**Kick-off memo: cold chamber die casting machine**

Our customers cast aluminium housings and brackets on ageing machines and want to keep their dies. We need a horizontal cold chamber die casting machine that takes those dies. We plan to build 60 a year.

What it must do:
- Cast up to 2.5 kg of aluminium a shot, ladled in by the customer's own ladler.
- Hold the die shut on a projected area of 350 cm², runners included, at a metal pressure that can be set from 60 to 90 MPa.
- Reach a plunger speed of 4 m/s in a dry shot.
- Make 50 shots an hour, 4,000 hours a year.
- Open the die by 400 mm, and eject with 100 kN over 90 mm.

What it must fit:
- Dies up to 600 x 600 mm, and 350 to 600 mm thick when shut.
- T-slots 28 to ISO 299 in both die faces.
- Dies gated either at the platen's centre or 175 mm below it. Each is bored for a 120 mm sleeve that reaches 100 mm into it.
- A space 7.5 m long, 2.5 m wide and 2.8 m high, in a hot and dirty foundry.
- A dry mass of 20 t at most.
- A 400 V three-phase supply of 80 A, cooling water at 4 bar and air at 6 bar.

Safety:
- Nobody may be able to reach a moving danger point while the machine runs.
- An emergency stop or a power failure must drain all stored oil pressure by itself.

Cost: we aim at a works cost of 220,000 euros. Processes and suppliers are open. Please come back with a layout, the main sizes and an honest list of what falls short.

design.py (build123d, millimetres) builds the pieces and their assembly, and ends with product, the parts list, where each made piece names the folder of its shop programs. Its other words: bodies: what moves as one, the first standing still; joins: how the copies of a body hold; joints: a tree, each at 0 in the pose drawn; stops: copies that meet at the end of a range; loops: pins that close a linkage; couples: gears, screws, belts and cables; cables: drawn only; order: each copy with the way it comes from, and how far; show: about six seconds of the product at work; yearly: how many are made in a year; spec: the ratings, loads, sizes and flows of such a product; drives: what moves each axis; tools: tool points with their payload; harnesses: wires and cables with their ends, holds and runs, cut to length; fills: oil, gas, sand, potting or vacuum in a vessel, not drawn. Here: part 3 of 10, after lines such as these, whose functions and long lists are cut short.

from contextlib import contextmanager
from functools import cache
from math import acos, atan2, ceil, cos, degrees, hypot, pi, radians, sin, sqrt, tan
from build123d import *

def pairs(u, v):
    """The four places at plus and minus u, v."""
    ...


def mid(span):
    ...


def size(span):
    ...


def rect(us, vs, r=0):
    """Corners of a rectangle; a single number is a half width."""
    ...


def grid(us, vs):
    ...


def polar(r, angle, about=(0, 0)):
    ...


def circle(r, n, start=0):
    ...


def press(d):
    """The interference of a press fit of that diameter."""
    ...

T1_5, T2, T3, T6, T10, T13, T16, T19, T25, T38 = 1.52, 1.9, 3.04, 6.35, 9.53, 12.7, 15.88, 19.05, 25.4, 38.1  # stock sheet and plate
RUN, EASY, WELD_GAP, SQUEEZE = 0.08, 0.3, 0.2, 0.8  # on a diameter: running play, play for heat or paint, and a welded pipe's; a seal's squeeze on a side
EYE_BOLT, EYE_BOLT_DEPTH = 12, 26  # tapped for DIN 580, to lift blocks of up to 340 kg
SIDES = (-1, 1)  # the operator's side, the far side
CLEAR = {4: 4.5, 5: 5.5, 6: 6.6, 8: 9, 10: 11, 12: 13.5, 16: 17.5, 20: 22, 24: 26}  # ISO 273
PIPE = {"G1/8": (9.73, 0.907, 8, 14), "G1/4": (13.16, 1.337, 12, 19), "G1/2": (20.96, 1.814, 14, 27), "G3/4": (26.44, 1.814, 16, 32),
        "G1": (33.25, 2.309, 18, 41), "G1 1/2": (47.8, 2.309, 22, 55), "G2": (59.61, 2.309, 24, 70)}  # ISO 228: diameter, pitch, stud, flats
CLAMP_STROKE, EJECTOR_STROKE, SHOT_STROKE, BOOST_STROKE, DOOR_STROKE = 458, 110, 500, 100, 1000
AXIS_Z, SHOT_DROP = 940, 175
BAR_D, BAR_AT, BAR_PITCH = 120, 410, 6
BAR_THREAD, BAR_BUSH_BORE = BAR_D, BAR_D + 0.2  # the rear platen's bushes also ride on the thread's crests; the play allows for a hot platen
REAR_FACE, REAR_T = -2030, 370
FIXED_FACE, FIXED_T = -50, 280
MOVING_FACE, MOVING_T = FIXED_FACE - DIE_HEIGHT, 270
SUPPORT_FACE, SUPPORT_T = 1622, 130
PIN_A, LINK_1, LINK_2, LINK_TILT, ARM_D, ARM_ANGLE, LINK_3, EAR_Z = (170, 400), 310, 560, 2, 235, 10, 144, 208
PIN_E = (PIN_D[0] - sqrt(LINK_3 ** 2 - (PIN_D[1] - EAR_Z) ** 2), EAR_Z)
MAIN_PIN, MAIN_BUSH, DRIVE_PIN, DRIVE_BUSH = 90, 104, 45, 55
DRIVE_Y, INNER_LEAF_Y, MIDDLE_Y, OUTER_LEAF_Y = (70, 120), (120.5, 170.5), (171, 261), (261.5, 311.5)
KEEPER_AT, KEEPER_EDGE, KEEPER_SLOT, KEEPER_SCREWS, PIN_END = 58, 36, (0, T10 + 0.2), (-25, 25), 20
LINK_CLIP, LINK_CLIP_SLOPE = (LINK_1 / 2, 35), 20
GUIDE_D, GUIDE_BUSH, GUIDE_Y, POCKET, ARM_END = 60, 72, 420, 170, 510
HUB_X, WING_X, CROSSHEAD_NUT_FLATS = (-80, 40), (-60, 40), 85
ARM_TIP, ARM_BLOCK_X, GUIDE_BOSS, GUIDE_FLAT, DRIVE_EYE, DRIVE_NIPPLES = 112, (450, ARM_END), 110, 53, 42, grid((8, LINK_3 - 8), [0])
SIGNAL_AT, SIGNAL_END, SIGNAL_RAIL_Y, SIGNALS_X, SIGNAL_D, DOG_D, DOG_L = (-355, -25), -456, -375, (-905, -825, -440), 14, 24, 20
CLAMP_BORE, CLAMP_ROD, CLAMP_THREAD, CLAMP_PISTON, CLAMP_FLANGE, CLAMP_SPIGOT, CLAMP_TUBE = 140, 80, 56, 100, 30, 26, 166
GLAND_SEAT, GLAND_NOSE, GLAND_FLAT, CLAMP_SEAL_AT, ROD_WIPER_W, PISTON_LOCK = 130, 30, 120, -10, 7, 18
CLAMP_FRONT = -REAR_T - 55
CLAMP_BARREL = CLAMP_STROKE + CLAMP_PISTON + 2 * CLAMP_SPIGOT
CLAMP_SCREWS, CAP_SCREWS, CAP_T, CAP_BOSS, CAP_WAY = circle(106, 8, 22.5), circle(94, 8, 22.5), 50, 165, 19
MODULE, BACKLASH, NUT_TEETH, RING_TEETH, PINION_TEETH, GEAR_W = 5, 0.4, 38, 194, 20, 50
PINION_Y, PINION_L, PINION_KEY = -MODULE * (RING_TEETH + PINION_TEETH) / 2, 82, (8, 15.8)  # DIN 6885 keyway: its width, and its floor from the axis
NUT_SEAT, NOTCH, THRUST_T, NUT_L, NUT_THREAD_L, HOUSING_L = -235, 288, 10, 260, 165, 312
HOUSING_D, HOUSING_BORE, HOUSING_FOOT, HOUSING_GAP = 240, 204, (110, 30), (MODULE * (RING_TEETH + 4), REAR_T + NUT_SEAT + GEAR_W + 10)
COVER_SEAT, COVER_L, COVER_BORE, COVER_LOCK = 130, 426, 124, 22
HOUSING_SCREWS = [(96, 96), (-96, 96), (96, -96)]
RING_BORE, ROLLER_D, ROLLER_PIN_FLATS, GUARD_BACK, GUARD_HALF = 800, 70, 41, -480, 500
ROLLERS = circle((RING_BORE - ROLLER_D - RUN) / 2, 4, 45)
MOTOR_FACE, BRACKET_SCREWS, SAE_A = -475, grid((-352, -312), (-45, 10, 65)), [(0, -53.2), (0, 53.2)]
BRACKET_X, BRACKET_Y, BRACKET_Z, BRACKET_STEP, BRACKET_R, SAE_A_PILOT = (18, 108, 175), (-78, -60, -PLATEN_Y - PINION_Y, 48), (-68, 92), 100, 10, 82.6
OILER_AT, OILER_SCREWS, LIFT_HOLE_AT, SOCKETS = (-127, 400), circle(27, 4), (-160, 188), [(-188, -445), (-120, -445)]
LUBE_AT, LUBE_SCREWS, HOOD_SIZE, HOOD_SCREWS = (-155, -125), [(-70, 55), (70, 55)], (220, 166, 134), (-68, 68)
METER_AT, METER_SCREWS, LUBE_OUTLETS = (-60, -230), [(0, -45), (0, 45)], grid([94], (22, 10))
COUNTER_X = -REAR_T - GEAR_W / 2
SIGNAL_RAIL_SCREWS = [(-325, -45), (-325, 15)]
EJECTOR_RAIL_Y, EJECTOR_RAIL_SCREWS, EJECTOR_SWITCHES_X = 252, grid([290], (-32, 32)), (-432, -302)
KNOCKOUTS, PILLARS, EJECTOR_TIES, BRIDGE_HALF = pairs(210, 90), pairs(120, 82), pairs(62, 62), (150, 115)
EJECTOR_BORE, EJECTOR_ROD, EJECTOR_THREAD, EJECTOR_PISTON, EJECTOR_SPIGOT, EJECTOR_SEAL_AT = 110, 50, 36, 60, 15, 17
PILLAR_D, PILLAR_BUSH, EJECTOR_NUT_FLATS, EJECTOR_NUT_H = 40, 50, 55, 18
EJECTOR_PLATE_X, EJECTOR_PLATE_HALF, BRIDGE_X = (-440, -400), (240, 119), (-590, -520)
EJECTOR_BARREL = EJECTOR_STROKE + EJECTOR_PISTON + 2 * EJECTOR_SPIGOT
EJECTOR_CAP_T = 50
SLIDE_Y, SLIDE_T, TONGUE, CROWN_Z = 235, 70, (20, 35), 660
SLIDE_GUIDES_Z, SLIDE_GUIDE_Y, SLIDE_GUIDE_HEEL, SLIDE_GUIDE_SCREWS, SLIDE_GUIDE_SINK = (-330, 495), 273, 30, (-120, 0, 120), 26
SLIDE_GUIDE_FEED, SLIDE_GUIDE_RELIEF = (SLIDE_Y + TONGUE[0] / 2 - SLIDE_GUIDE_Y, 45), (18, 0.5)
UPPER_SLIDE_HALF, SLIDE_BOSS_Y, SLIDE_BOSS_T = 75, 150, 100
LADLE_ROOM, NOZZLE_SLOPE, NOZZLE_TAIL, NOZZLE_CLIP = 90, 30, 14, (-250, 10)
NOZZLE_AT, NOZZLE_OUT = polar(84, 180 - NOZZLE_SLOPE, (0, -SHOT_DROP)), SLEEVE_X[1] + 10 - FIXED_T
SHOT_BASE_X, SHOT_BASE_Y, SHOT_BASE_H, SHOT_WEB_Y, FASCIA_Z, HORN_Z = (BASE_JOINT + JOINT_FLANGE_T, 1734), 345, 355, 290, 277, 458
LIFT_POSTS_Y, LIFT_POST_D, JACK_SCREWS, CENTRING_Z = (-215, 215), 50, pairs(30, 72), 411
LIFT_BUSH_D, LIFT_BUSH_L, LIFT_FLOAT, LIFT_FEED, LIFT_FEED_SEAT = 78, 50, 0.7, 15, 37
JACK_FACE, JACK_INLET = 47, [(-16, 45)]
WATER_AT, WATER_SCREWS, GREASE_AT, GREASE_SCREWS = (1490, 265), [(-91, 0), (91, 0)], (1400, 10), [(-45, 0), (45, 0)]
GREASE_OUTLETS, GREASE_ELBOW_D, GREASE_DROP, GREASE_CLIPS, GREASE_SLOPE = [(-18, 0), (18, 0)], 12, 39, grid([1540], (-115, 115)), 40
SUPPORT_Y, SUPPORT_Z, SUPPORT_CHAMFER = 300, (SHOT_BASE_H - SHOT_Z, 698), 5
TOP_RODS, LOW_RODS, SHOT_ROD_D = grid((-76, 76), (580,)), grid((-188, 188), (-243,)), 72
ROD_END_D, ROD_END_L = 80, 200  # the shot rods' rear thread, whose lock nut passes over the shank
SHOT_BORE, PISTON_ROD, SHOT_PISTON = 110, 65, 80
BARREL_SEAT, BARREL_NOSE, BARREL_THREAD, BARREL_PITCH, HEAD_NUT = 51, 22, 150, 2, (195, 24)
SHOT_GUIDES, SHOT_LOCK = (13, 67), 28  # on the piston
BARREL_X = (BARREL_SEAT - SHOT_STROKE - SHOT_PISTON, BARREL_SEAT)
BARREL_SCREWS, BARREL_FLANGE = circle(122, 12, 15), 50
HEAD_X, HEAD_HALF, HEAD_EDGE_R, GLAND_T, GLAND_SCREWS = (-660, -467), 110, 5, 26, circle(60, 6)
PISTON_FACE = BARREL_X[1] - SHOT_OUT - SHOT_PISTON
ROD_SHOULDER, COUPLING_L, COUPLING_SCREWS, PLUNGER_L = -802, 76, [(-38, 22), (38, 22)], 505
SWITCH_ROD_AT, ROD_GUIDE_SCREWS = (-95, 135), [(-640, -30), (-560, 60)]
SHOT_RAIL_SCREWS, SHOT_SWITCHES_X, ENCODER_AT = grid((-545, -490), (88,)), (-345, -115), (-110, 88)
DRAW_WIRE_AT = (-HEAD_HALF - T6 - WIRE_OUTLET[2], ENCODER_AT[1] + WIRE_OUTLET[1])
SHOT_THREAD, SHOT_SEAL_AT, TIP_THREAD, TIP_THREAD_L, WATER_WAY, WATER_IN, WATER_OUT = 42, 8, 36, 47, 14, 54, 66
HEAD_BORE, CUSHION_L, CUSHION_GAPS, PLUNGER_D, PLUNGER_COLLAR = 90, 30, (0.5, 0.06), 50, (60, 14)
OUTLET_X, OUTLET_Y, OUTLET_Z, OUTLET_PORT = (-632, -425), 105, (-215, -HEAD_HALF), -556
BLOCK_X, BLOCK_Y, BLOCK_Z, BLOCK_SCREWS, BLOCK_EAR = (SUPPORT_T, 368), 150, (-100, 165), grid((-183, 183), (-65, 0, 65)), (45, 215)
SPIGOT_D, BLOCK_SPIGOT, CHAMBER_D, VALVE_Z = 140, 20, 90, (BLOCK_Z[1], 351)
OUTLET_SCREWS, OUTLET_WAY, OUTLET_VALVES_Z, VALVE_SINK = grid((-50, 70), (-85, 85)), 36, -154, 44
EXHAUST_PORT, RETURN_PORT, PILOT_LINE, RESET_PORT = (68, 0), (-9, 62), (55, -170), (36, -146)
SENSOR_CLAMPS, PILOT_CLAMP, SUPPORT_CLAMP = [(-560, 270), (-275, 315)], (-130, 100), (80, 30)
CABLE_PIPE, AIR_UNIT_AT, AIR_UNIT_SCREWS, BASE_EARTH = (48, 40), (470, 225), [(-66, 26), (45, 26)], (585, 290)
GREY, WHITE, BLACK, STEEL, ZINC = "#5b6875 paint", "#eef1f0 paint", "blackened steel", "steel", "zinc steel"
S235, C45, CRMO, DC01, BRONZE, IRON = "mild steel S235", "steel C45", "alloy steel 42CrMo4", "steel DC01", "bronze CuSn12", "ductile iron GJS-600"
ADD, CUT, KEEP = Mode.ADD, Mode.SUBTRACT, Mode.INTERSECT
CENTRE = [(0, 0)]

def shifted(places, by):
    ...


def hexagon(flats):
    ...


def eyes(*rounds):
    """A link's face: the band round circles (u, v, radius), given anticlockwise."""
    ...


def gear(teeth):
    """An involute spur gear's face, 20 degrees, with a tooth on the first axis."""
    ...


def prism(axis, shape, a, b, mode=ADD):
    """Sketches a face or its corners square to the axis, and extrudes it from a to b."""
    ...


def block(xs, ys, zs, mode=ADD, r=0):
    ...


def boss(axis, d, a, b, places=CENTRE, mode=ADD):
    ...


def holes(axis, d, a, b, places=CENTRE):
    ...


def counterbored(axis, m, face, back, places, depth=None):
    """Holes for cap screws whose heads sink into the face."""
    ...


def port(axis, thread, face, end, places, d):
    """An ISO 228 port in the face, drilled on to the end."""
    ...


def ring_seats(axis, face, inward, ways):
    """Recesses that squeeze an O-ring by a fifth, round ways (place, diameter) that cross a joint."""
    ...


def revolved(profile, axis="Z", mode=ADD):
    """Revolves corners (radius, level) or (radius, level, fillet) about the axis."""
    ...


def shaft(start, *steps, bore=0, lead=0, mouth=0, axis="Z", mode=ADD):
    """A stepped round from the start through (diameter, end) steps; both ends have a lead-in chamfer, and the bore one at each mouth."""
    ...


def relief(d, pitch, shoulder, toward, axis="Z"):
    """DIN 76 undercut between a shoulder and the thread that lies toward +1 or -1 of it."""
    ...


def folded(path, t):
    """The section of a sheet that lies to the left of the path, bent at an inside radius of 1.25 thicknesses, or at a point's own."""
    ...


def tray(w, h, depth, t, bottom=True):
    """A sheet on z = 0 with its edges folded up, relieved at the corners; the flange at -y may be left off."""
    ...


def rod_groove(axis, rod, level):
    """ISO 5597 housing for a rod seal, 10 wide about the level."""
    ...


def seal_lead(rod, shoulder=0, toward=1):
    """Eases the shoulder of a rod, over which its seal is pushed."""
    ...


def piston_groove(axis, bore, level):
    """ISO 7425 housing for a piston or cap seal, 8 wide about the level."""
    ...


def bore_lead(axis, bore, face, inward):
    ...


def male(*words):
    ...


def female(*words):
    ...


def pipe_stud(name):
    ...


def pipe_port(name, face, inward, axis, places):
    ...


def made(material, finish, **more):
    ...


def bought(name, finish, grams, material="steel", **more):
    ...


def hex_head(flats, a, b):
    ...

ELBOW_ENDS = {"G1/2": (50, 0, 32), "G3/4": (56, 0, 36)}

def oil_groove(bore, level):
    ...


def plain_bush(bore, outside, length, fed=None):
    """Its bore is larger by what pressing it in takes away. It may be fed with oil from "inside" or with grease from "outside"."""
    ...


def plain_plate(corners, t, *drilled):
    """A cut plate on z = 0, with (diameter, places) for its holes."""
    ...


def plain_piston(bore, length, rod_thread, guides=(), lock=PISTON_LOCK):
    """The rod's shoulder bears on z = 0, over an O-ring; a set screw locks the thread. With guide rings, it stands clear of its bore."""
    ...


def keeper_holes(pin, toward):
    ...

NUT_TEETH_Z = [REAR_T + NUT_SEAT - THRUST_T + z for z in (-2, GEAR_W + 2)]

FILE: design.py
@made(IRON, STEEL, threads=female(BAR_THREAD, BAR_PITCH, 0, NUT_THREAD_L))
def make_height_nut():
    with BuildPart() as p:
        shaft(0, (195, 40), (170, NUT_L), lead=2)
        prism("Z", gear(NUT_TEETH), *NUT_TEETH_Z)
        revolved([(0, 0), (BAR_THREAD / 2 + 1, 0), (BAR_THREAD / 2, 1), (BAR_THREAD / 2, NUT_THREAD_L), (BAR_THREAD / 2 + 2, NUT_THREAD_L + 2), (BAR_THREAD / 2 + 2, NUT_L), (0, NUT_L)], mode=CUT)
    return p.part


@made("bronze CuAl10", "bronze")
def make_thrust_washer():
    with BuildPart() as p:
        shaft(0, (203, THRUST_T), bore=BAR_D + 4, lead=1)
    return p.part


@made(IRON, GREY)
def make_nut_housing():
    """Keeps a toothed nut against the platen; it is open toward the ring gear."""
    floor, r, (half, foot) = THRUST_T + NUT_L + 0.3, HOUSING_D / 2, HOUSING_FOOT
    with BuildPart() as p:
        revolved([(0, 0), (r - 3, 0), (r - 3, 88), (r, 91), (r, HOUSING_L, 14), (0, HOUSING_L)])
        block(half, half, (0, foot), r=10)
        holes("Z", HOUSING_BORE, 0, floor)
        holes("Z", COVER_SEAT, floor, HOUSING_L)
        holes("X", 10, 0, -130, [(0, HOUSING_L - COVER_LOCK)])
        holes("X", CLEAR[10], -90, -130, [(0, HOUSING_L - COVER_LOCK)])
        holes("Z", HOUSING_GAP[0], 0, HOUSING_GAP[1], [(-BAR_AT, -BAR_AT)])
        holes("Z", CLEAR[16], 0, foot, HOUSING_SCREWS)
    return p.part


@made("aluminium 6061-T6", WHITE)
def make_bar_cover():
    with BuildPart() as p:
        shaft(-36, (COVER_SEAT - RUN, 0), (134, 225), (138, COVER_L), bore=COVER_BORE, lead=0.6)
    return p.part


@made("aluminium 6061-T6", WHITE)
def make_cover_cap():
    spigot = (COVER_BORE + press(COVER_BORE)) / 2
    with BuildPart() as p:
        revolved([(0, -8), (spigot - 1, -8), (spigot, -7), (spigot, 0), (69, 0), (69, 14, 12), (0, 14)])
    return p.part


@made(C45, STEEL)
def make_ring_gear():
    with BuildPart() as p:
        prism("Z", gear(RING_TEETH), 0, GEAR_W)
        holes("Z", RING_BORE, 0, GEAR_W)
    return p.part


@made(BRONZE, "bronze")
def make_ring_roller():
    with BuildPart() as p:
        shaft(0, (ROLLER_D, GEAR_W + 0.4), (ROLLER_D + 24, GEAR_W + 10), bore=30, lead=1, mouth=1)
    return p.part


@made(C45, BLACK, threads=male(24, 3, 0, -35))
def make_roller_pin():
    """Its hexagon also carries the gear guard"""
    top = -GUARD_BACK - REAR_T - T1_5
    with BuildPart() as p:
        hex_head(ROLLER_PIN_FLATS, GEAR_W + 10.2, top)
        shaft(-35, (24, 0), (30 - RUN, top - 1), lead=2)
        relief(24, 3, 0, -1)
        holes("Z", 8, top, top - 22)
    return p.part


@made(C45, STEEL)
def make_height_pinion():
    with BuildPart() as p:
        prism("Z", gear(PINION_TEETH), 0, GEAR_W)
        boss("Z", 55, GEAR_W, PINION_L)
        holes("Z", 25, 0, PINION_L)
        block((0, PINION_KEY[1]), PINION_KEY[0] / 2, (0, PINION_L), CUT)
        holes("X", 8, 0, 30, [(0, 68)])
    return p.part


@made(C45, GREY)
def make_height_bracket():
    """Origin: on the pinion's axis, in the motor's face."""
    (plate, foot, end), (wall, floor, side, tip), (low, top) = BRACKET_X, BRACKET_Y, BRACKET_Z
    with BuildPart() as p:
        prism("Z", [(0, tip), (0, wall), (end, wall), (end, side), (foot, side), (foot, floor, BRACKET_R), (plate, floor, BRACKET_R), (plate, tip)], low, top)
        block((0, BRACKET_STEP), (wall, tip), (-low, top), CUT)
        holes("X", SAE_A_PILOT, 0, plate)
        holes("X", 12, 0, plate, SAE_A)
        counterbored("Y", 12, wall, side, shifted(BRACKET_SCREWS, (-MOTOR_FACE, 0)), 8)
    return p.part


HEIGHT_MOTOR = "orbital hydraulic motor 200 cm3, 280 N m, SAE A flange"
HEIGHT_PORTS, HEIGHT_PORT_FACE = [(0, 68), (0, 104)], -43


@bought(HEIGHT_MOTOR, "#9c9c98 paint", 6400, "cast iron", threads=pipe_port("G1/2", HEIGHT_PORT_FACE, 1, "Y", HEIGHT_PORTS))
def make_height_motor():
    with BuildPart() as p:
        prism("Z", eyes((0, -53.2, 14), (3, 0, 42), (0, 53.2, 14), (-3, 0, 42)), 0, 14)
        shaft(-6, (82.5, 0), (72, 30), (84, 128), (70, 135))
        block(20, (HEIGHT_PORT_FACE, 0), (50, 122))
        holes("Z", 25.1, -6, 40)
        holes("Z", CLEAR[12], 0, 14, SAE_A)
        port("Y", "G1/2", HEIGHT_PORT_FACE, -20, HEIGHT_PORTS, 10)
    return p.part


@bought(HEIGHT_MOTOR, STEEL, 500)
def make_height_motor_shaft():
    with BuildPart() as p:
        shaft(-68, (25 - RUN / 2, 40), lead=1)
        block((0, 15.5), 4 - RUN / 4, (-62, -24))
    return p.part


@made(DC01, WHITE)
def make_gear_guard():
    """A cover with four returned edges, between the nut housings."""
    half, neck, depth = GUARD_HALF, NOTCH - 3, -GUARD_BACK - REAR_T - 3
    with BuildPart() as p:
        prism("Y", folded([(-half, depth), (-half, 0), (half, 0), (half, depth)], T1_5), -neck, neck)
        prism("X", folded([(-half, depth), (-half, 0), (half, 0), (half, depth)], T1_5), -neck, neck)
        block(452, 150, (0, T1_5), CUT, r=20)
        block((-half - 10, -465), (-72, 96), (0, depth), CUT, r=5)
        holes("Z", CLEAR[8], 0, T1_5, ROLLERS)
        holes("X", 18.5, 0, half, [(0, COUNTER_X - GUARD_BACK)])
    return p.part


# ======================================================================== toggle
@made(CRMO, GREY)
def make_inner_link():
    drive = polar(ARM_D, -ARM_ANGLE)
    with BuildPart() as p:
        prism("Y", eyes((0, 0, 95), (LINK_1, 0, 82)), -size(INNER_LEAF_Y) / 2, size(INNER_LEAF_Y) / 2)
        holes("Y", MAIN_PIN, -30, 30, [(0, 0), (LINK_1, 0)])
        holes("Y", DRIVE_PIN, -30, 30, [drive])
        holes("Z", 10, drive[1], -100, [(drive[0], 0)])
    return p.part


@made(CRMO, GREY)
def make_outer_link():
    with BuildPart() as p:
        prism("Y", eyes((0, 0, 95), (LINK_1, 0, 82)), -size(OUTER_LEAF_Y) / 2, size(OUTER_LEAF_Y) / 2)
        holes("Y", MAIN_PIN, -30, 30, [(0, 0), (LINK_1, 0)])
        holes("Y", 10, -30, 30, keeper_holes((0, 0), 1) + keeper_holes((LINK_1, 0), -1))
        for s in SIDES:  # either face takes the oil line's clip
            holes("Y", 6, s * size(OUTER_LEAF_Y) / 2, s * (size(OUTER_LEAF_Y) / 2 - 16), [LINK_CLIP])
    return p.part


def bushed_link(length, eye, width, bore):
    with BuildPart() as p:
        prism("Y", eyes((0, 0, eye), (length, 0, eye)), -width / 2, width / 2)
        holes("Y", bore, -width, width, [(0, 0), (length, 0)])
    return p.part


@made(CRMO, GREY)
def make_front_link():
    return bushed_link(LINK_2, 82, size(MIDDLE_Y), MAIN_BUSH)


@made(CRMO, "#8d98a2 paint")
def make_drive_link():
    with BuildPart() as p:
        add(bushed_link(LINK_3, DRIVE_EYE, size(DRIVE_Y), DRIVE_BUSH))
        holes("Z", PIPE["G1/8"][0], -DRIVE_EYE, 0, DRIVE_NIPPLES)
    return p.part


@made("bearing steel 100Cr6", STEEL)
def make_main_bush():
    return plain_bush(MAIN_PIN, MAIN_BUSH, size(MIDDLE_Y), "inside")


@made("bronze CuAl10", "bronze")
def make_drive_bush():
    return plain_bush(DRIVE_PIN, DRIVE_BUSH, size(DRIVE_Y), "outside")


@made("nitriding steel 31CrMoV9", STEEL)
def make_main_pin():
    """z = 0 is the outer link's face; oil enters at the end and leaves under the bush"""
    middle = mid(MIDDLE_Y) - OUTER_LEAF_Y[1]
    with BuildPart() as p:
        shaft(INNER_LEAF_Y[0] + 1 - OUTER_LEAF_Y[1], (MAIN_PIN - RUN, PIN_END), lead=2)
        block((KEEPER_EDGE, 50), 50, KEEPER_SLOT, CUT)
        port("Z", "G1/8", PIN_END, middle - 4, CENTRE, 6)
        holes("Y", 5, 0, MAIN_PIN, [(0, middle)])
    return p.part


@made(S235, BLACK)
def make_pin_keeper():
    return plain_plate(rect((KEEPER_EDGE, KEEPER_AT + 18), 42, 4), T10, (CLEAR[10], grid([KEEPER_AT], KEEPER_SCREWS)))


@made("nitriding steel 31CrMoV9", STEEL)
def make_drive_pin():
    with BuildPart() as p:
        shaft(1 - INNER_LEAF_Y[1], (DRIVE_PIN - RUN, INNER_LEAF_Y[1] - 1), lead=2)
    return p.part


@made("nitriding steel 31CrMoV9", STEEL)
def make_crosshead_pin():
    end = DRIVE_Y[1] + 0.3
    with BuildPart() as p:
        shaft(-end, (DRIVE_PIN - RUN, end), lead=2)
        for s in SIDES:
            holes("Z", 10, s * end, s * (end - 26))
    return p.part


@made(S235, ZINC)
def make_pin_cap():
    with BuildPart() as p:
        shaft(0, (62, T6), bore=CLEAR[10])
    return p.part


@made("cast steel", GREY, threads=female(12, 1.75, WING_X[0], WING_X[0] + 28, "X", [SIGNAL_AT]))
def make_crosshead():
    """Origin: on the axis, between its two pins."""
    guides = grid((-GUIDE_Y, GUIDE_Y), [0])
    with BuildPart() as p:
        prism("Y", [(HUB_X[1], -EAR_Z - 42, 38), (HUB_X[1], EAR_Z + 42, 38), (-42, EAR_Z + 42, 38), (HUB_X[0], 70, 20), (HUB_X[0], -70, 20), (-42, -EAR_Z - 42, 38)], 0.5 - DRIVE_Y[0], DRIVE_Y[0] - 0.5)
        prism("X", rect(GUIDE_Y, 45), *WING_X)
        boss("X", GUIDE_BOSS, *WING_X, guides)
        holes("X", GUIDE_BUSH, *WING_X, guides)
        holes("Z", 18, GUIDE_BOSS, GUIDE_FLAT, grid([mid(WING_X)], (-GUIDE_Y, GUIDE_Y)))
        holes("Z", PIPE["G1/8"][0], GUIDE_FLAT, 0, grid([mid(WING_X)], (-GUIDE_Y, GUIDE_Y)))
        holes("X", CLAMP_THREAD + 0.5, *HUB_X)
        holes("X", 12, WING_X[0], WING_X[0] + 28, [SIGNAL_AT])
        holes("Y", DRIVE_PIN, -DRIVE_Y[0], DRIVE_Y[0], grid([0], (-EAR_Z, EAR_Z)))
    return p.part


@made(BRONZE, "bronze")
def make_crosshead_bush():
    return plain_bush(GUIDE_D, GUIDE_BUSH, size(WING_X), "outside")


@made(C45, "chrome", threads=male(48, 3, 0, -50))
def make_guide_rod():
    with BuildPart() as p:
        shaft(-50, (48, 0), (GUIDE_D - RUN, POCKET + ARM_END), lead=2)
        relief(48, 3, 0, -1)
        holes("Z", 8, POCKET + ARM_END, POCKET + ARM_END - 12, circle(18, 2))  # for a pin spanner
    return p.part


@made(C45, "chrome", threads=male(12, 1.75, 0, -20))
def make_signal_rod():
    """Follows the crosshead out through the platen, where its dog trips the switches."""
    with BuildPart() as p:
        shaft(-20, (12, 0), (SIGNAL_D, PIN_E[0] + WING_X[0] - SIGNAL_END), lead=1)
        relief(12, 1.75, 0, -1)
    return p.part


@made(C45, ZINC)
def make_signal_dog():
    """It reaches the lock switch only in the crosshead's last 4 mm, past the toggle's peak of force."""
    with BuildPart() as p:
        shaft(0, (DOG_D, DOG_L), bore=SIGNAL_D + 0.03, lead=1)
        holes("Y", 5, 0, DOG_D, [(0, DOG_L / 2)])
    return p.part


@made("structural steel S355", WHITE)
def make_signal_rail():
    """Origin: on the platen's back, in the rail's inner face."""
    with BuildPart() as p:
        prism("Z", folded([(0, 75), (0, -T6, 11), (-625, -T6)][::-1], T6), -64, 30)
        prism("Y", rect((-565, -52), (SIGNAL_AT[1] - 9.5, SIGNAL_AT[1] + 9.5), 9), -T6, 0, CUT)
        holes("X", CLEAR[8], -T6, 0, shifted(SIGNAL_RAIL_SCREWS, (-SIGNAL_RAIL_Y, 0)))
        holes("X", SIGNAL_D + 3, -T6, 0, shifted([SIGNAL_AT], (-SIGNAL_RAIL_Y, 0)))
    return p.part


# ======================================================================== clamp cylinder
@made(C45, GREY)
def make_clamp_barrel():
    with BuildPart() as p:
        shaft(0, (250, CLAMP_FLANGE), (CLAMP_TUBE, CLAMP_BARREL - CLAMP_FLANGE), (220, CLAMP_BARREL), bore=CLAMP_BORE, lead=2, mouth=2)
        fillet([e for e in p.edges().filter_by(GeomType.CIRCLE) if abs(2 * e.radius - CLAMP_TUBE) < 0.01], 2)
        holes("Z", CLEAR[20], 0, CLAMP_FLANGE, CLAMP_SCREWS)
        holes("Z", 16, CLAMP_BARREL - CLAMP_FLANGE, CLAMP_BARREL, CAP_SCREWS)
    return p.part


@made(IRON, GREY)
def make_clamp_gland():
    """z = 0 lies on the platen's back"""
    t = -REAR_T - CLAMP_FRONT
    with BuildPart() as p:
        shaft(-GLAND_NOSE, (GLAND_SEAT - RUN, 0), (250, t), (CLAMP_BORE - RUN, t + CLAMP_SPIGOT), bore=CLAMP_ROD, lead=2)
        holes("Z", CLAMP_ROD + 10, -GLAND_NOSE, ROD_WIPER_W - GLAND_NOSE)
        holes("Z", CLAMP_ROD + 16, 16, t + CLAMP_SPIGOT)
        rod_groove("Z", CLAMP_ROD, CLAMP_SEAL_AT)
        piston_groove("Z", CLAMP_BORE, t + CLAMP_SPIGOT / 2)
        holes("Z", CLEAR[20], 0, t, CLAMP_SCREWS)
        block((-130, -GLAND_FLAT), 40, (0, t), CUT)
        port("X", "G3/4", -GLAND_FLAT, 0, [(0, t / 2)], CAP_WAY)
    return p.part


@made(C45, GREY)
def make_clamp_cap():
    with BuildPart() as p:
        shaft(-CLAMP_SPIGOT, (CLAMP_BORE - RUN, 0), (220, CAP_T), (140, CAP_BOSS), lead=2)
        piston_groove("Z", CLAMP_BORE, -CLAMP_SPIGOT / 2)
        holes("Z", CLEAR[16], 0, CAP_T, CAP_SCREWS)
        holes("Z", 80, -CLAMP_SPIGOT, 5 - CLAMP_SPIGOT)
        holes("X", 6, -110, -94, [(0, CAP_T / 2)])
        port("Z", "G3/4", CAP_BOSS, -CLAMP_SPIGOT, CENTRE, CAP_WAY)
    return p.part


@made(IRON, STEEL, threads=female(CLAMP_THREAD, 4, 0, CLAMP_PISTON))
def make_clamp_piston():
    return plain_piston(CLAMP_BORE, CLAMP_PISTON, CLAMP_THREAD)


CLAMP_ROD_L = PIN_E[0] + HUB_X[0] - CLAMP_FRONT + CLAMP_SPIGOT


@made(CRMO, "chrome", threads=male(CLAMP_THREAD, 4, 0, -90) + male(CLAMP_THREAD, 4, CLAMP_ROD_L + size(HUB_X) - 15, CLAMP_ROD_L + size(HUB_X) + 45))
def make_clamp_rod():
    with BuildPart() as p:
        shaft(-90, (CLAMP_THREAD, 0), (CLAMP_ROD - RUN, CLAMP_ROD_L), (CLAMP_THREAD, CLAMP_ROD_L + size(HUB_X) + 45), lead=3)
        seal_lead(CLAMP_ROD)
        relief(CLAMP_THREAD, 4, 0, -1)
        holes("Y", 12, -CLAMP_ROD, CLAMP_ROD, [(0, CLAMP_ROD_L - 30)])  # for a tommy bar
    return p.part


@made(C45, BLACK, threads=female(CLAMP_THREAD, 4, 0, 40))
def make_crosshead_nut():
    with BuildPart() as p:
        hex_head(CROSSHEAD_NUT_FLATS, 0, 40)
        holes("Z", CLAMP_THREAD, 0, 40)
        holes("Y", 8, 0, 50, [(0, 20)])
    return p.part


# ======================================================================== ejector
@made(CRMO, BLACK, threads=female(EJECTOR_THREAD, 3, 0, size(EJECTOR_PLATE_X)) + female(20, 2.5, 0, size(EJECTOR_PLATE_X), "Z", KNOCKOUTS))
def make_ejector_plate():
    """Its four bushes are greased from the edges."""
    t, edge = size(EJECTOR_PLATE_X), EJECTOR_PLATE_HALF[1]
    with BuildPart() as p:
        block(*EJECTOR_PLATE_HALF, (0, t), r=20)
        holes("Z", PILLAR_BUSH, 0, t, PILLARS)
        holes("Z", EJECTOR_THREAD, 0, t)
        holes("Z", 20, 0, t, KNOCKOUTS)
        for u, v in PILLARS:
            holes("Y", PIPE["G1/8"][0], v, edge if v > 0 else -edge, [(u, t / 2)])
    return p.part


@bought(f"thin nut ISO 8675 M{EJECTOR_THREAD}x3", BLACK, 220, threads=female(EJECTOR_THREAD, 3, 0, EJECTOR_NUT_H))
def make_ejector_nut():
    """It locks the rod in the plate."""
    with BuildPart() as p:
        hex_head(EJECTOR_NUT_FLATS, 0, EJECTOR_NUT_H)
        holes("Z", EJECTOR_THREAD, 0, EJECTOR_NUT_H)
    return p.part


@made(BRONZE, "bronze")
def make_ejector_bush():
    return plain_bush(PILLAR_D, PILLAR_BUSH, size(EJECTOR_PLATE_X), "outside")


@made(C45, "chrome", threads=male(30, 2, 0, -40))
def make_ejector_pillar():
    length = -MOVING_T - BRIDGE_X[1]
    with BuildPart() as p:
        shaft(-40, (30, 0), (PILLAR_D - RUN, length), lead=1.5)
        relief(30, 2, 0, -1)
        holes("Y", 8, -PILLAR_D, PILLAR_D, [(0, length - 78)])  # for a tommy bar
        holes("Z", 20, length, length - 60)
    return p.part


@made(CRMO, STEEL, threads=male(20, 2.5, 0, -32))
def make_knockout_rod():
    with BuildPart() as p:
        shaft(-32, (20, 0), (30, -EJECTOR_PLATE_X[1] - 2), lead=1.5)
        relief(20, 2.5, 0, -1)
        holes("Y", 6, -20, 20, [(0, 15)])  # for a tommy bar
    return p.part


@made(IRON, GREY)
def make_ejector_bridge():
    """Stands on the pillars, and is the cylinder's gland."""
    t = size(BRIDGE_X)
    with BuildPart() as p:
        block(*BRIDGE_HALF, (0, t), r=20)
        shaft(t - 2, (EJECTOR_BORE - RUN, t + EJECTOR_SPIGOT), lead=1)
        holes("Z", EJECTOR_ROD, 0, t + EJECTOR_SPIGOT)
        holes("Z", EJECTOR_ROD + 14, 36, t + EJECTOR_SPIGOT)
        holes("Z", EJECTOR_ROD + 10, 0, ROD_WIPER_W)
        rod_groove("Z", EJECTOR_ROD, EJECTOR_SEAL_AT)
        piston_groove("Z", EJECTOR_BORE, t + EJECTOR_SPIGOT / 2)
        holes("Z", CLEAR[20], 0, t, PILLARS)
        holes("Z", 16, t, t - 40, EJECTOR_TIES)
        port("Y", "G3/4", -BRIDGE_HALF[1], 0, [(0, 47)], 16)
        holes("Y", EYE_BOLT, BRIDGE_HALF[1], BRIDGE_HALF[1] - EYE_BOLT_DEPTH, [(0, t / 2)])
    return p.part


@made(C45, GREY)
def make_ejector_barrel():
    with BuildPart() as p:
        shaft(0, (133, EJECTOR_BARREL), bore=EJECTOR_BORE, lead=1, mouth=1.5)
    return p.part

@made(C45, GREY)
def make_ejector_cap():
    with BuildPart() as p:
        block(80, 80, (0, EJECTOR_CAP_T), r=14)
        shaft(-EJECTOR_SPIGOT, (EJECTOR_BORE - RUN, 2), lead=1)
        piston_groove("Z", EJECTOR_BORE, -EJECTOR_SPIGOT / 2)
        holes("Z", CLEAR[16], 0, EJECTOR_CAP_T, EJECTOR_TIES)
        holes("Z", 24, -EJECTOR_SPIGOT, 34)
        port("Y", "G3/4", -80, 0, [(0, EJECTOR_CAP_T / 2)], 16)
    return p.part


@made(IRON, STEEL, threads=female(EJECTOR_THREAD, 3, 0, EJECTOR_PISTON))
def make_ejector_piston():
    return plain_piston(EJECTOR_BORE, EJECTOR_PISTON, EJECTOR_THREAD)


EJECTOR_PISTON_X = BRIDGE_X[0] - EJECTOR_SPIGOT - EJECTOR_STROKE
EJECTOR_ROD_L = EJECTOR_PLATE_X[0] - EJECTOR_PISTON_X
EJECTOR_ROD_END = EJECTOR_ROD_L + size(EJECTOR_PLATE_X) + EJECTOR_NUT_H


@made(CRMO, "chrome", threads=male(EJECTOR_THREAD, 3, 0, -55) + male(EJECTOR_THREAD, 3, EJECTOR_ROD_L, EJECTOR_ROD_END))
def make_ejector_rod():
    with BuildPart() as p:
        shaft(-55, (EJECTOR_THREAD, 0), (EJECTOR_ROD - RUN, EJECTOR_ROD_L), (EJECTOR_THREAD, EJECTOR_ROD_END), lead=2)
        seal_lead(EJECTOR_ROD)
        relief(EJECTOR_THREAD, 3, 0, -1)
        relief(EJECTOR_THREAD, 3, EJECTOR_ROD_L, 1)
        holes("Y", 10, -EJECTOR_ROD, EJECTOR_ROD, [(0, EJECTOR_ROD_L - 25)])  # for a tommy bar
    return p.part


@made(S235, ZINC)
def make_ejector_switch_rail():
    """Its switches look at the ejector plate's edge. Origin: on the platen's back, in the rail's inner face."""
    with BuildPart() as p:
        prism("Z", folded([(-190, 0), (0, 0), (0, 55)], T3), -45, 45)
        holes("Y", 18.5, 0, T3, grid([x + MOVING_T for x in EJECTOR_SWITCHES_X], [0]))
        holes("X", CLEAR[8], -T3, 0, shifted(EJECTOR_RAIL_SCREWS, (-EJECTOR_RAIL_Y, 0)))
    return p.part


# ======================================================================== lubrication
@made(C45, "#8d98a2 paint")
def make_oiler_cap():
    """Closes the grease way to a tie bar's thread."""
    with BuildPart() as p:
        shaft(0, (80, 12), bore=PIPE["G1/8"][0], lead=1.5)
        counterbored("Z", 6, 12, 0, OILER_SCREWS, 6)
    return p.part


@bought("grease nipple G1/8", ZINC, 10, threads=pipe_stud("G1/8"))
def make_grease_nipple():
    with BuildPart() as p:
        shaft(-8, (PIPE["G1/8"][0], 1), (5, 8), (6.5, 12))
        prism("Z", hexagon(12), 0, 5)
    return p.part


LUBRICATOR = "electric lubricator 24 V 40 W, 2 l, with float switch"


@bought(LUBRICATOR, "#d9dbd6 paint", 2400, "aluminium")
def make_lubricator():
    with BuildPart() as p:
        block(88, (-12, 70), (0, 5))
        block(88, (-12, 6), (0, 118), r=4)
        block(50, (6, 66), (5, 105), r=6)
        block((80, 100), (-12, 6), (3, 29))  # outlets
        block((-100, -80), (-12, 6), (70, 96))  # the lead's entry
        holes("Z", CLEAR[8], 0, 5, LUBE_SCREWS)
    return p.part


@bought(LUBRICATOR, "#5a2630 plastic", 400, "PC")
def make_lubricator_tank():
    with BuildPart() as p:
        prism("Y", rect(84, (8, 114), 12), -118, -12)
        prism("Y", rect(81, (11, 111), 9), -115, -12, CUT)
    return p.part


@made(S235, WHITE)
def make_lubricator_bracket():
    half = HOOD_SIZE[0] / 2 - T1_5
    with BuildPart() as p:
        prism("Y", folded([(-half, 35), (-half, 0), (half, 0), (half, 35)], T3), -78, 78)
        holes("Z", CLEAR[8], 0, T3, LUBE_SCREWS)
        holes("X", 5, -half, half, grid(HOOD_SCREWS, [22]))
    return p.part


@made(DC01, WHITE)
def make_lubricator_hood():
    with BuildPart() as p:
        tray(*HOOD_SIZE, T1_5, bottom=False)
        block(HOOD_SIZE[0] / 2 - 10, (-HOOD_SIZE[1], 10), (0, T1_5), CUT, r=3)
        holes("X", CLEAR[5], -HOOD_SIZE[0], HOOD_SIZE[0], grid(HOOD_SCREWS, [HOOD_SIZE[2] + 2 - 22]))
    return p.part


@bought("oil metering block, 6 outlets", "brass", 350, "brass")
def make_oil_meter():
    with BuildPart() as p:
        block(10, 55, (0, 16))
        boss("X", 9, 10, 22, grid(range(-30, 31, 12), [8]))
        holes("Z", CLEAR[6], 0, 16, METER_SCREWS)
    return p.part


BANJO_R, BANJO_H = 9, 13


@bought("metering banjo G1/8 for two 4 mm tubes", "brass", 30, "brass", threads=pipe_stud("G1/8"))
def make_oil_banjo():
    with BuildPart() as p:
        shaft(-8, (PIPE["G1/8"][0], 0), (2 * BANJO_R, BANJO_H), lead=0.6)
        holes("Z", 3, -8, BANJO_H / 2 + 2.5)
        holes("X", 2.5, 4 - BANJO_R, BANJO_R - 4, [(0, BANJO_H / 2)])
    return p.part


@bought("oil pressure switch G1/4, 24 V, with plug", "#b9b7b2 paint", 160, "zinc", threads=pipe_stud("G1/4"))
def make_oil_switch():
    with BuildPart() as p:
        shaft(-12, (PIPE["G1/4"][0], 0), (22, 8), (46, 36), lead=1)
        boss("Y", 16, -40, 40, [(0, 22)])
    return p.part


@bought("plunger tip oiler, air driven, 6 bar, on an M12 stem", "#e8e6de paint", 900, "aluminium", threads=male(12, 1.75, 0, -20))
def make_tip_oiler():
    with BuildPart() as p:
        shaft(-20, (12, 0), (14, 70), (44, 86), (62, 140), (68, 168), (30, 182), lead=1)
        boss("Y", 16, -48, 42, [(0, 156)])
    return p.part


@bought("air service unit G1/4, 6 bar: lockable dump valve, filter, regulator, and 3/2 valve with solenoid 24 V 2 W", "aluminium", 750, "aluminium",
        threads=pipe_port("G1/4", -65, 1, "X", [(0, 26)]))
def make_air_unit():
    """It pulses the tip oiler. The works' air comes in at -x"""
    with BuildPart() as p:
        block((-75, 55), (10, 34), (0, 4), r=4)
        block(65, 17, (0, 48), r=4)
        for d, end, x in ((38, -95, -5), (32, 62, -5), (24, 36, -45)):  # bowl, regulator's knob, dump valve's knob
            boss("Y", d, 0, end, [(x, 26)])
        block((32, 54), (-60, 0), (12, 42), r=2)  # solenoid
        port("X", "G1/4", -65, 50, [(0, 26)], 6)
        holes("Z", CLEAR[6], 0, 4, AIR_UNIT_SCREWS)
    return p.part


@bought("oil nozzle for 4 mm tube, on a stem with stud M6", "brass", 100, "brass", threads=male(6, 1, -LADLE_ROOM, -LADLE_ROOM - 10))
def make_drip_nozzle():
    """It oils the drawn-back tip behind the sleeve's end, below the pour hole and clear of the ladle"""
    with BuildPart() as p:
        shaft(-LADLE_ROOM - 10, (6, -LADLE_ROOM), (9, NOZZLE_OUT))
        for d, end in ((10, 10), (4, 36)):
            boss("X", d, -NOZZLE_TAIL, end, [(0, NOZZLE_OUT)])
        holes("X", 2, -NOZZLE_TAIL, end, [(0, NOZZLE_OUT)])
    return p.part


# ======================================================================== shot frame
RESET_LINE = (OUTLET_Y + ELBOW_ENDS["G3/4"][2], RESET_PORT[1])


@made(C45, GREY, threads=female(36, 3, SUPPORT_Z[0], SUPPORT_Z[0] + 55, "Z", grid([SUPPORT_T / 2], LIFT_POSTS_Y)))
def make_shot_support():
    """Origin: on the shot axis, in the face toward the die."""
    (low, top), y, corner = SUPPORT_Z, SUPPORT_Y, 100
    with BuildPart() as p:
        prism("X", [(-y, low), (y, low), (y, top - corner), (y - corner - 15, top), (corner + 15 - y, top), (-y, top - corner)], 0, SUPPORT_T)
        chamfer([e for e in p.edges().filter_by(Axis.X, reverse=True) if e.center().Z > low + 1], SUPPORT_CHAMFER)
        holes("X", ROD_END_D + 1, 0, SUPPORT_T, TOP_RODS + LOW_RODS)
        holes("X", 114, SUPPORT_T, SUPPORT_T - 56, TOP_RODS + LOW_RODS)
        holes("X", CHAMBER_D, 0, SUPPORT_T)
        holes("X", 30, 0, SUPPORT_T, [PILOT_LINE])
        holes("X", 80, 0, SUPPORT_T, [RESET_LINE])  # passes the hose with its elbow
        holes("X", SPIGOT_D, 0, BARREL_X[1])
        holes("X", SPIGOT_D, SUPPORT_T, SUPPORT_T - BLOCK_SPIGOT - 2)
        for face, s in zip((SUPPORT_T, 0), SIDES):
            bore_lead("X", SPIGOT_D, face, s)
        holes("X", 20, 0, 42, BARREL_SCREWS)
        holes("X", 24, SUPPORT_T, SUPPORT_T - 48, BLOCK_SCREWS)
        holes("Z", 36, low, low + 55, grid([SUPPORT_T / 2], LIFT_POSTS_Y))
        holes("Z", 24, low, low + 45, [(SUPPORT_T / 2, 0)])
        holes("Z", 24, top, top - 45, [(SUPPORT_T / 2, 0)])  # eye bolt M24
        holes("Y", 6, y, y - 16, [SUPPORT_CLAMP])
    return p.part


SLIDE_FACE = FIXED_FACE + FIXED_T
SHOT_ROD_L = SUPPORT_FACE + SUPPORT_T - 2 - SLIDE_FACE - 3


@made(CRMO, GREY, threads=male(SHOT_ROD_D, 4, 0, SLIDE_BOSS_T) + male(ROD_END_D, 4, SHOT_ROD_L, SHOT_ROD_L - ROD_END_L))
def make_shot_rod():
    with BuildPart() as p:
        shaft(0, (SHOT_ROD_D, SHOT_ROD_L - ROD_END_L), (ROD_END_D, SHOT_ROD_L), lead=3)
    return p.part


@made(C45, GREY, threads=female(ROD_END_D, 4, 0, 65))
def make_rod_lock_nut():
    """Its jack screws press on the support and preload the rod."""
    with BuildPart() as p:
        shaft(0, (140, 65), bore=ROD_END_D, lead=5)
        holes("Z", 10, 0, 65, circle(53, 6))
        holes("Z", CLEAR[10], 25, 65, circle(53, 6))
    return p.part


@made(C45, BLACK, threads=female(ROD_END_D, 4, 0, 54))
def make_rod_nut():
    with BuildPart() as p:
        shaft(0, (112, 54), bore=ROD_END_D, lead=2)
        holes("Z", 8, 54, 42, circle(47.5, 4))  # for a pin spanner
    return p.part


SLIDE_PLAY, SLEEVE_NOTCH = 0.1, rect(90, (0, 120), 40)


def height_slide(zs, rods):
    block(SLIDE_Y - SLIDE_PLAY, zs, (0, SLIDE_T))
    block(SLIDE_Y + TONGUE[0] - SLIDE_PLAY, zs, (0, TONGUE[1]))
    holes("Z", SHOT_ROD_D, 0, SLIDE_BOSS_T, [(y, 0) for y, _ in rods])


@made(C45, GREY, threads=female(SHOT_ROD_D, 4, 0, SLIDE_BOSS_T, "Z", [(y, 0) for y, _ in TOP_RODS]))
def make_upper_slide():
    with BuildPart() as p:
        block(SLIDE_BOSS_Y, UPPER_SLIDE_HALF, (0, SLIDE_BOSS_T))
        height_slide(UPPER_SLIDE_HALF, TOP_RODS)
    return p.part


@made(C45, GREY, threads=female(SHOT_ROD_D, 4, 0, SLIDE_T, "Z", [(y, 0) for y, _ in LOW_RODS]))
def make_lower_slide():
    with BuildPart() as p:
        height_slide((-95, 62), LOW_RODS)
        prism("Z", SLEEVE_NOTCH, 0, SLIDE_T, CUT)
    return p.part


@made(C45, GREY)
def make_slide_guide():
    """It stands on its heel and clamps the slide's tongue to the platen, which holds the shot height. Origin: on its row of screws"""
    lip, wall = SLIDE_Y - SLIDE_GUIDE_Y, SLIDE_Y + TONGUE[0] - SLIDE_GUIDE_Y
    heel, gap = SLIDE_GUIDE_RELIEF
    with BuildPart() as p:
        prism("Y", [(wall, gap), (heel, gap), (heel, 0), (SLIDE_GUIDE_HEEL, 0), (SLIDE_GUIDE_HEEL, SLIDE_T), (lip, SLIDE_T), (lip, TONGUE[1]), (wall, TONGUE[1])], -155, 155)
        counterbored("Z", 24, SLIDE_T, 0, grid([0], SLIDE_GUIDE_SCREWS), SLIDE_GUIDE_SINK)
        port("Z", "G1/8", SLIDE_T, TONGUE[1], [SLIDE_GUIDE_FEED], 5)
    return p.part


@made(C45, "chrome", threads=male(36, 3, 0, -45))
def make_lift_post():
    with BuildPart() as p:
        shaft(-45, (36, 0), (LIFT_POST_D - RUN, SHOT_DROP + 75), lead=2)
        relief(36, 3, 0, -1)
        holes("Y", 10, -LIFT_POST_D, LIFT_POST_D, [(0, SHOT_DROP + 62)])  # for a tommy bar
    return p.part


LIFT_SLOT = eyes(*[(s * LIFT_FLOAT, 0, (LIFT_POST_D + press(LIFT_BUSH_D) + RUN) / 2) for s in SIDES])


@made(BRONZE, "bronze")
def make_lift_bush():
    """Its bore is a short slot along x, so that the rods, which stretch, carry the shot, and not the posts"""
    with BuildPart() as p:
        add(plain_bush(LIFT_POST_D, LIFT_BUSH_D, LIFT_BUSH_L))
        prism("Z", LIFT_SLOT, 0, LIFT_BUSH_L, CUT)
        oil_groove(LIFT_POST_D, LIFT_FEED)
        holes("Y", 2 * BANJO_R + 2, LIFT_BUSH_D, LIFT_FEED_SEAT, [(0, LIFT_FEED)])
        holes("Y", PIPE["G1/8"][0], LIFT_FEED_SEAT, 0, [(0, LIFT_FEED)])
    return p.part


@bought("grease distributor with nipple and two swivel elbows for 4 mm tube", BLACK, 480)
def make_grease_distributor():
    """It feeds the two lift bushes through the deck."""
    with BuildPart() as p:
        block(55, 15, (0, 16), r=3)
        for at in GREASE_OUTLETS:
            prism("Z", shifted(hexagon(14), at), 16, 24)
        shaft(16, (9, 20), (5, 24), (6.5, 28))
        boss("Z", GREASE_ELBOW_D, 0, -GREASE_DROP - GREASE_ELBOW_D / 2, GREASE_OUTLETS)
        holes("Z", CLEAR[6], 0, 16, GREASE_SCREWS)
    return p.part


JACK = "hydraulic cylinder 80/50 x 175, single acting, 160 bar, foot flange, with hose burst valve"


@bought(JACK, GREY, 8500, threads=pipe_port("G1/4", JACK_FACE, -1, "X", JACK_INLET))
def make_jack_case():
    with BuildPart() as p:
        block(46, 88, (0, 22), r=8)
        boss("Z", 92, 22, 290)
        block((0, JACK_FACE), 32, (22, 62))
        holes("Z", 50.1, 65, 290)
        holes("Z", 80.1, 65, 90 + SHOT_DROP)
        holes("Z", CLEAR[12], 0, 22, JACK_SCREWS)
        port("X", "G1/4", JACK_FACE, 20, JACK_INLET, 6)
    return p.part


@bought(JACK, "chrome", 4900, threads=male(24, 3, SHOT_BASE_H - T19, SHOT_BASE_H - T19 + 32))
def make_jack_ram():
    with BuildPart() as p:
        shaft(65, (80, 90), (50, SHOT_BASE_H - T19), (24, SHOT_BASE_H - T19 + 32), lead=1.5)
    return p.part


# ======================================================================== shot cylinder, sleeve and plunger
BARREL_THREAD_X = (BARREL_X[0] + BARREL_NOSE + 2, HEAD_X[1] + HEAD_NUT[1] + 6)
BARREL_SEALS = (BARREL_X[0] + 9, BARREL_X[1] - 12)


@made(CRMO, GREY, threads=male(BARREL_THREAD, BARREL_PITCH, *BARREL_THREAD_X, "X"))
def make_shot_barrel():
    with BuildPart() as p:
        shaft(BARREL_X[0], (SPIGOT_D - RUN, BARREL_THREAD_X[0]), (BARREL_THREAD, BARREL_THREAD_X[1]), (154, -BARREL_FLANGE), (300, 0), (SPIGOT_D - RUN, BARREL_X[1]), bore=SHOT_BORE, lead=1.5, axis="X")
        for level in BARREL_SEALS:
            piston_groove("X", SPIGOT_D, level)
        bore_lead("X", SHOT_BORE, BARREL_X[0], 1)
        holes("X", CLEAR[20], -BARREL_FLANGE, 0, BARREL_SCREWS)
    return p.part


@bought("slotted lock nut KM30, M150x2", GREY, 2100, threads=female(BARREL_THREAD, BARREL_PITCH, 0, HEAD_NUT[1]))
def make_head_nut():
    """The head is screwed home, turned back until it stands upright, and locked by it"""
    with BuildPart() as p:
        shaft(0, HEAD_NUT, bore=BARREL_THREAD, lead=2)
        with PolarLocations(HEAD_NUT[0] / 2, 4, 45):
            Box(12, 14, 2 * HEAD_NUT[1], mode=CUT)
    return p.part


@made(C45, GREY, threads=female(BARREL_THREAD, BARREL_PITCH, size(HEAD_X), BARREL_X[0] + BARREL_NOSE - HEAD_X[0] + 6, "X"))
def make_shot_head():
    """Origin: on the axis, in the gland's face. Rod-side oil leaves downward."""
    length, to_head, mouth = size(HEAD_X), (-HEAD_X[0], 0), BARREL_X[0] + BARREL_NOSE - HEAD_X[0]
    with BuildPart() as p:
        prism("X", rect(HEAD_HALF, HEAD_HALF, HEAD_EDGE_R), 0, length)
        holes("X", HEAD_BORE, 0, length)
        shaft(mouth - BARREL_NOSE, (SPIGOT_D, mouth), (BARREL_THREAD + 1, mouth + 6), (BARREL_THREAD, length), axis="X", mode=CUT)
        bore_lead("X", SPIGOT_D, mouth, -1)
        holes("X", 12, 0, 30, GLAND_SCREWS)
        holes("Z", OUTLET_WAY, -HEAD_HALF, 0, [(OUTLET_PORT - HEAD_X[0], 0)])
        holes("Z", 12, -HEAD_HALF, 30 - HEAD_HALF, shifted(OUTLET_SCREWS, (OUTLET_PORT - HEAD_X[0], 0)))
        holes("Z", 8, HEAD_HALF, HEAD_HALF - 20, shifted(ROD_GUIDE_SCREWS, to_head))
        holes("Y", 8, -HEAD_HALF, 20 - HEAD_HALF, shifted(SHOT_RAIL_SCREWS, to_head))
    return p.part


@made("bronze CuAl10", GREY, inside="bronze")
def make_shot_gland():
    with BuildPart() as p:
        shaft(-82, (HEAD_BORE - RUN, 0), (146, GLAND_T), bore=PISTON_ROD, lead=2)
        rod_groove("Z", PISTON_ROD, SHOT_SEAL_AT)
        holes("Z", PISTON_ROD + 10, GLAND_T, GLAND_T - ROD_WIPER_W)
        piston_groove("Z", HEAD_BORE, -20)
        counterbored("Z", 12, GLAND_T, 0, GLAND_SCREWS)
    return p.part


@made(IRON, STEEL, threads=female(SHOT_THREAD, 3, 0, SHOT_PISTON))
def make_shot_piston():
    """If no metal stops it, its tapered nose enters the head, and the oil round it brakes it through the narrowing gap"""
    inner, (tip, root) = PISTON_ROD / 2 + 1, (HEAD_BORE / 2 - gap for gap in CUSHION_GAPS)
    with BuildPart() as p:
        add(plain_piston(SHOT_BORE, SHOT_PISTON, SHOT_THREAD, SHOT_GUIDES, SHOT_LOCK))
        revolved([(inner, 0), (inner, -CUSHION_L), (tip, -CUSHION_L), (root, 0)])
    return p.part


@made(CRMO, "chrome", threads=male(SHOT_THREAD, 3, 0, -75) + male(SHOT_THREAD, 3, PISTON_FACE - ROD_SHOULDER, PISTON_FACE - ROD_SHOULDER + 40))
def make_shot_piston_rod():
    length = PISTON_FACE - ROD_SHOULDER
    with BuildPart() as p:
        shaft(-75, (SHOT_THREAD, 0), (PISTON_ROD - RUN, length), (SHOT_THREAD, length + 40), lead=2)
        seal_lead(PISTON_ROD, length, -1)
        relief(SHOT_THREAD, 3, 0, -1)
        relief(SHOT_THREAD, 3, length, 1)
    return p.part


COUPLING_D, COUPLING_SEAT, COUPLING_LOCK, OTHER_HALF = 130, (38, 46), 18, rect(60, (-60, 0.5))


@made(CRMO, BLACK, threads=female(SHOT_THREAD, 3, 0, COUPLING_SEAT[0]))
def make_shot_coupling():
    front = COUPLING_L + T19
    with BuildPart() as p:
        shaft(0, (84, 30), (COUPLING_D, COUPLING_L), lead=4)
        boss("Z", PLUNGER_COLLAR[0], COUPLING_L, front)
        holes("Z", SHOT_THREAD, 0, COUPLING_SEAT[0])
        holes("Z", SHOT_THREAD + 1, *COUPLING_SEAT)
        holes("X", 8, -COUPLING_D, 0, [(0, COUPLING_LOCK)])
        holes("Z", 8.1, WATER_IN - 3, front)  # water to the plunger's inner tube, and back round it
        holes("Z", WATER_WAY, WATER_OUT - 3, front)
        ring_seats("Z", front, -1, [((0, 0), WATER_WAY)])
        port("Y", "G1/8", -COUPLING_D / 2, 0, [(0, WATER_IN)], 5)
        port("X", "G1/8", -COUPLING_D / 2, 0, [(0, WATER_OUT)], 5)
        holes("Z", 10, COUPLING_L, COUPLING_L - 24, pairs(*COUPLING_SCREWS[1]))
    return p.part


@made(C45, BLACK)
def make_coupling_half():
    """Two of them hold the plunger rod's collar."""
    recess, deep, neck = PLUNGER_COLLAR[0] / 2 + 1, PLUNGER_COLLAR[1], PLUNGER_D / 2 + 0.5
    with BuildPart() as p:
        revolved([(recess, 0), (57, 0), (57, 22), (46, 36), (neck, 36), (neck, deep), (recess, deep)])
        prism("Z", OTHER_HALF, 0, 36, CUT)
        counterbored("Z", 10, 36, 0, COUPLING_SCREWS, 16)
    return p.part


@made(S235, "#8d98a2 paint", threads=female(12, 1.75, 0, T19, "Z", [(-SWITCH_ROD_AT[0], SWITCH_ROD_AT[1])]))
def make_switch_arm():
    """It carries the switch rod, and draws the encoder's wire."""
    tip, wire = ((-y, z) for y, z in (SWITCH_ROD_AT, DRAW_WIRE_AT))
    return plain_plate(eyes((0, 0, 62), (*wire, 10), (*tip, 17)), T19, (PLUNGER_COLLAR[0] + 1, CENTRE), (12, [tip]), (5, [wire]), (CLEAR[10], pairs(*COUPLING_SCREWS[1])))


@made(C45, "chrome", threads=male(12, 1.75, 0, -18))
def make_switch_rod():
    with BuildPart() as p:
        shaft(-18, (12, 0), (SIGNAL_D, 662), lead=1)
        relief(12, 1.75, 0, -1)
    return p.part


@made(IRON, GREY)
def make_switch_rod_guide():
    """Origin: on the head's top, over the gland's face."""
    with BuildPart() as p:
        block((-25, 130), (-108, 85), (0, 42), r=6)
        holes("X", SIGNAL_D + 0.5, -25, 130, [(SWITCH_ROD_AT[0], SWITCH_ROD_AT[1] - HEAD_HALF)])
        counterbored("Z", 8, 42, 0, shifted(ROD_GUIDE_SCREWS, (-HEAD_X[0], 0)), 34)
    return p.part
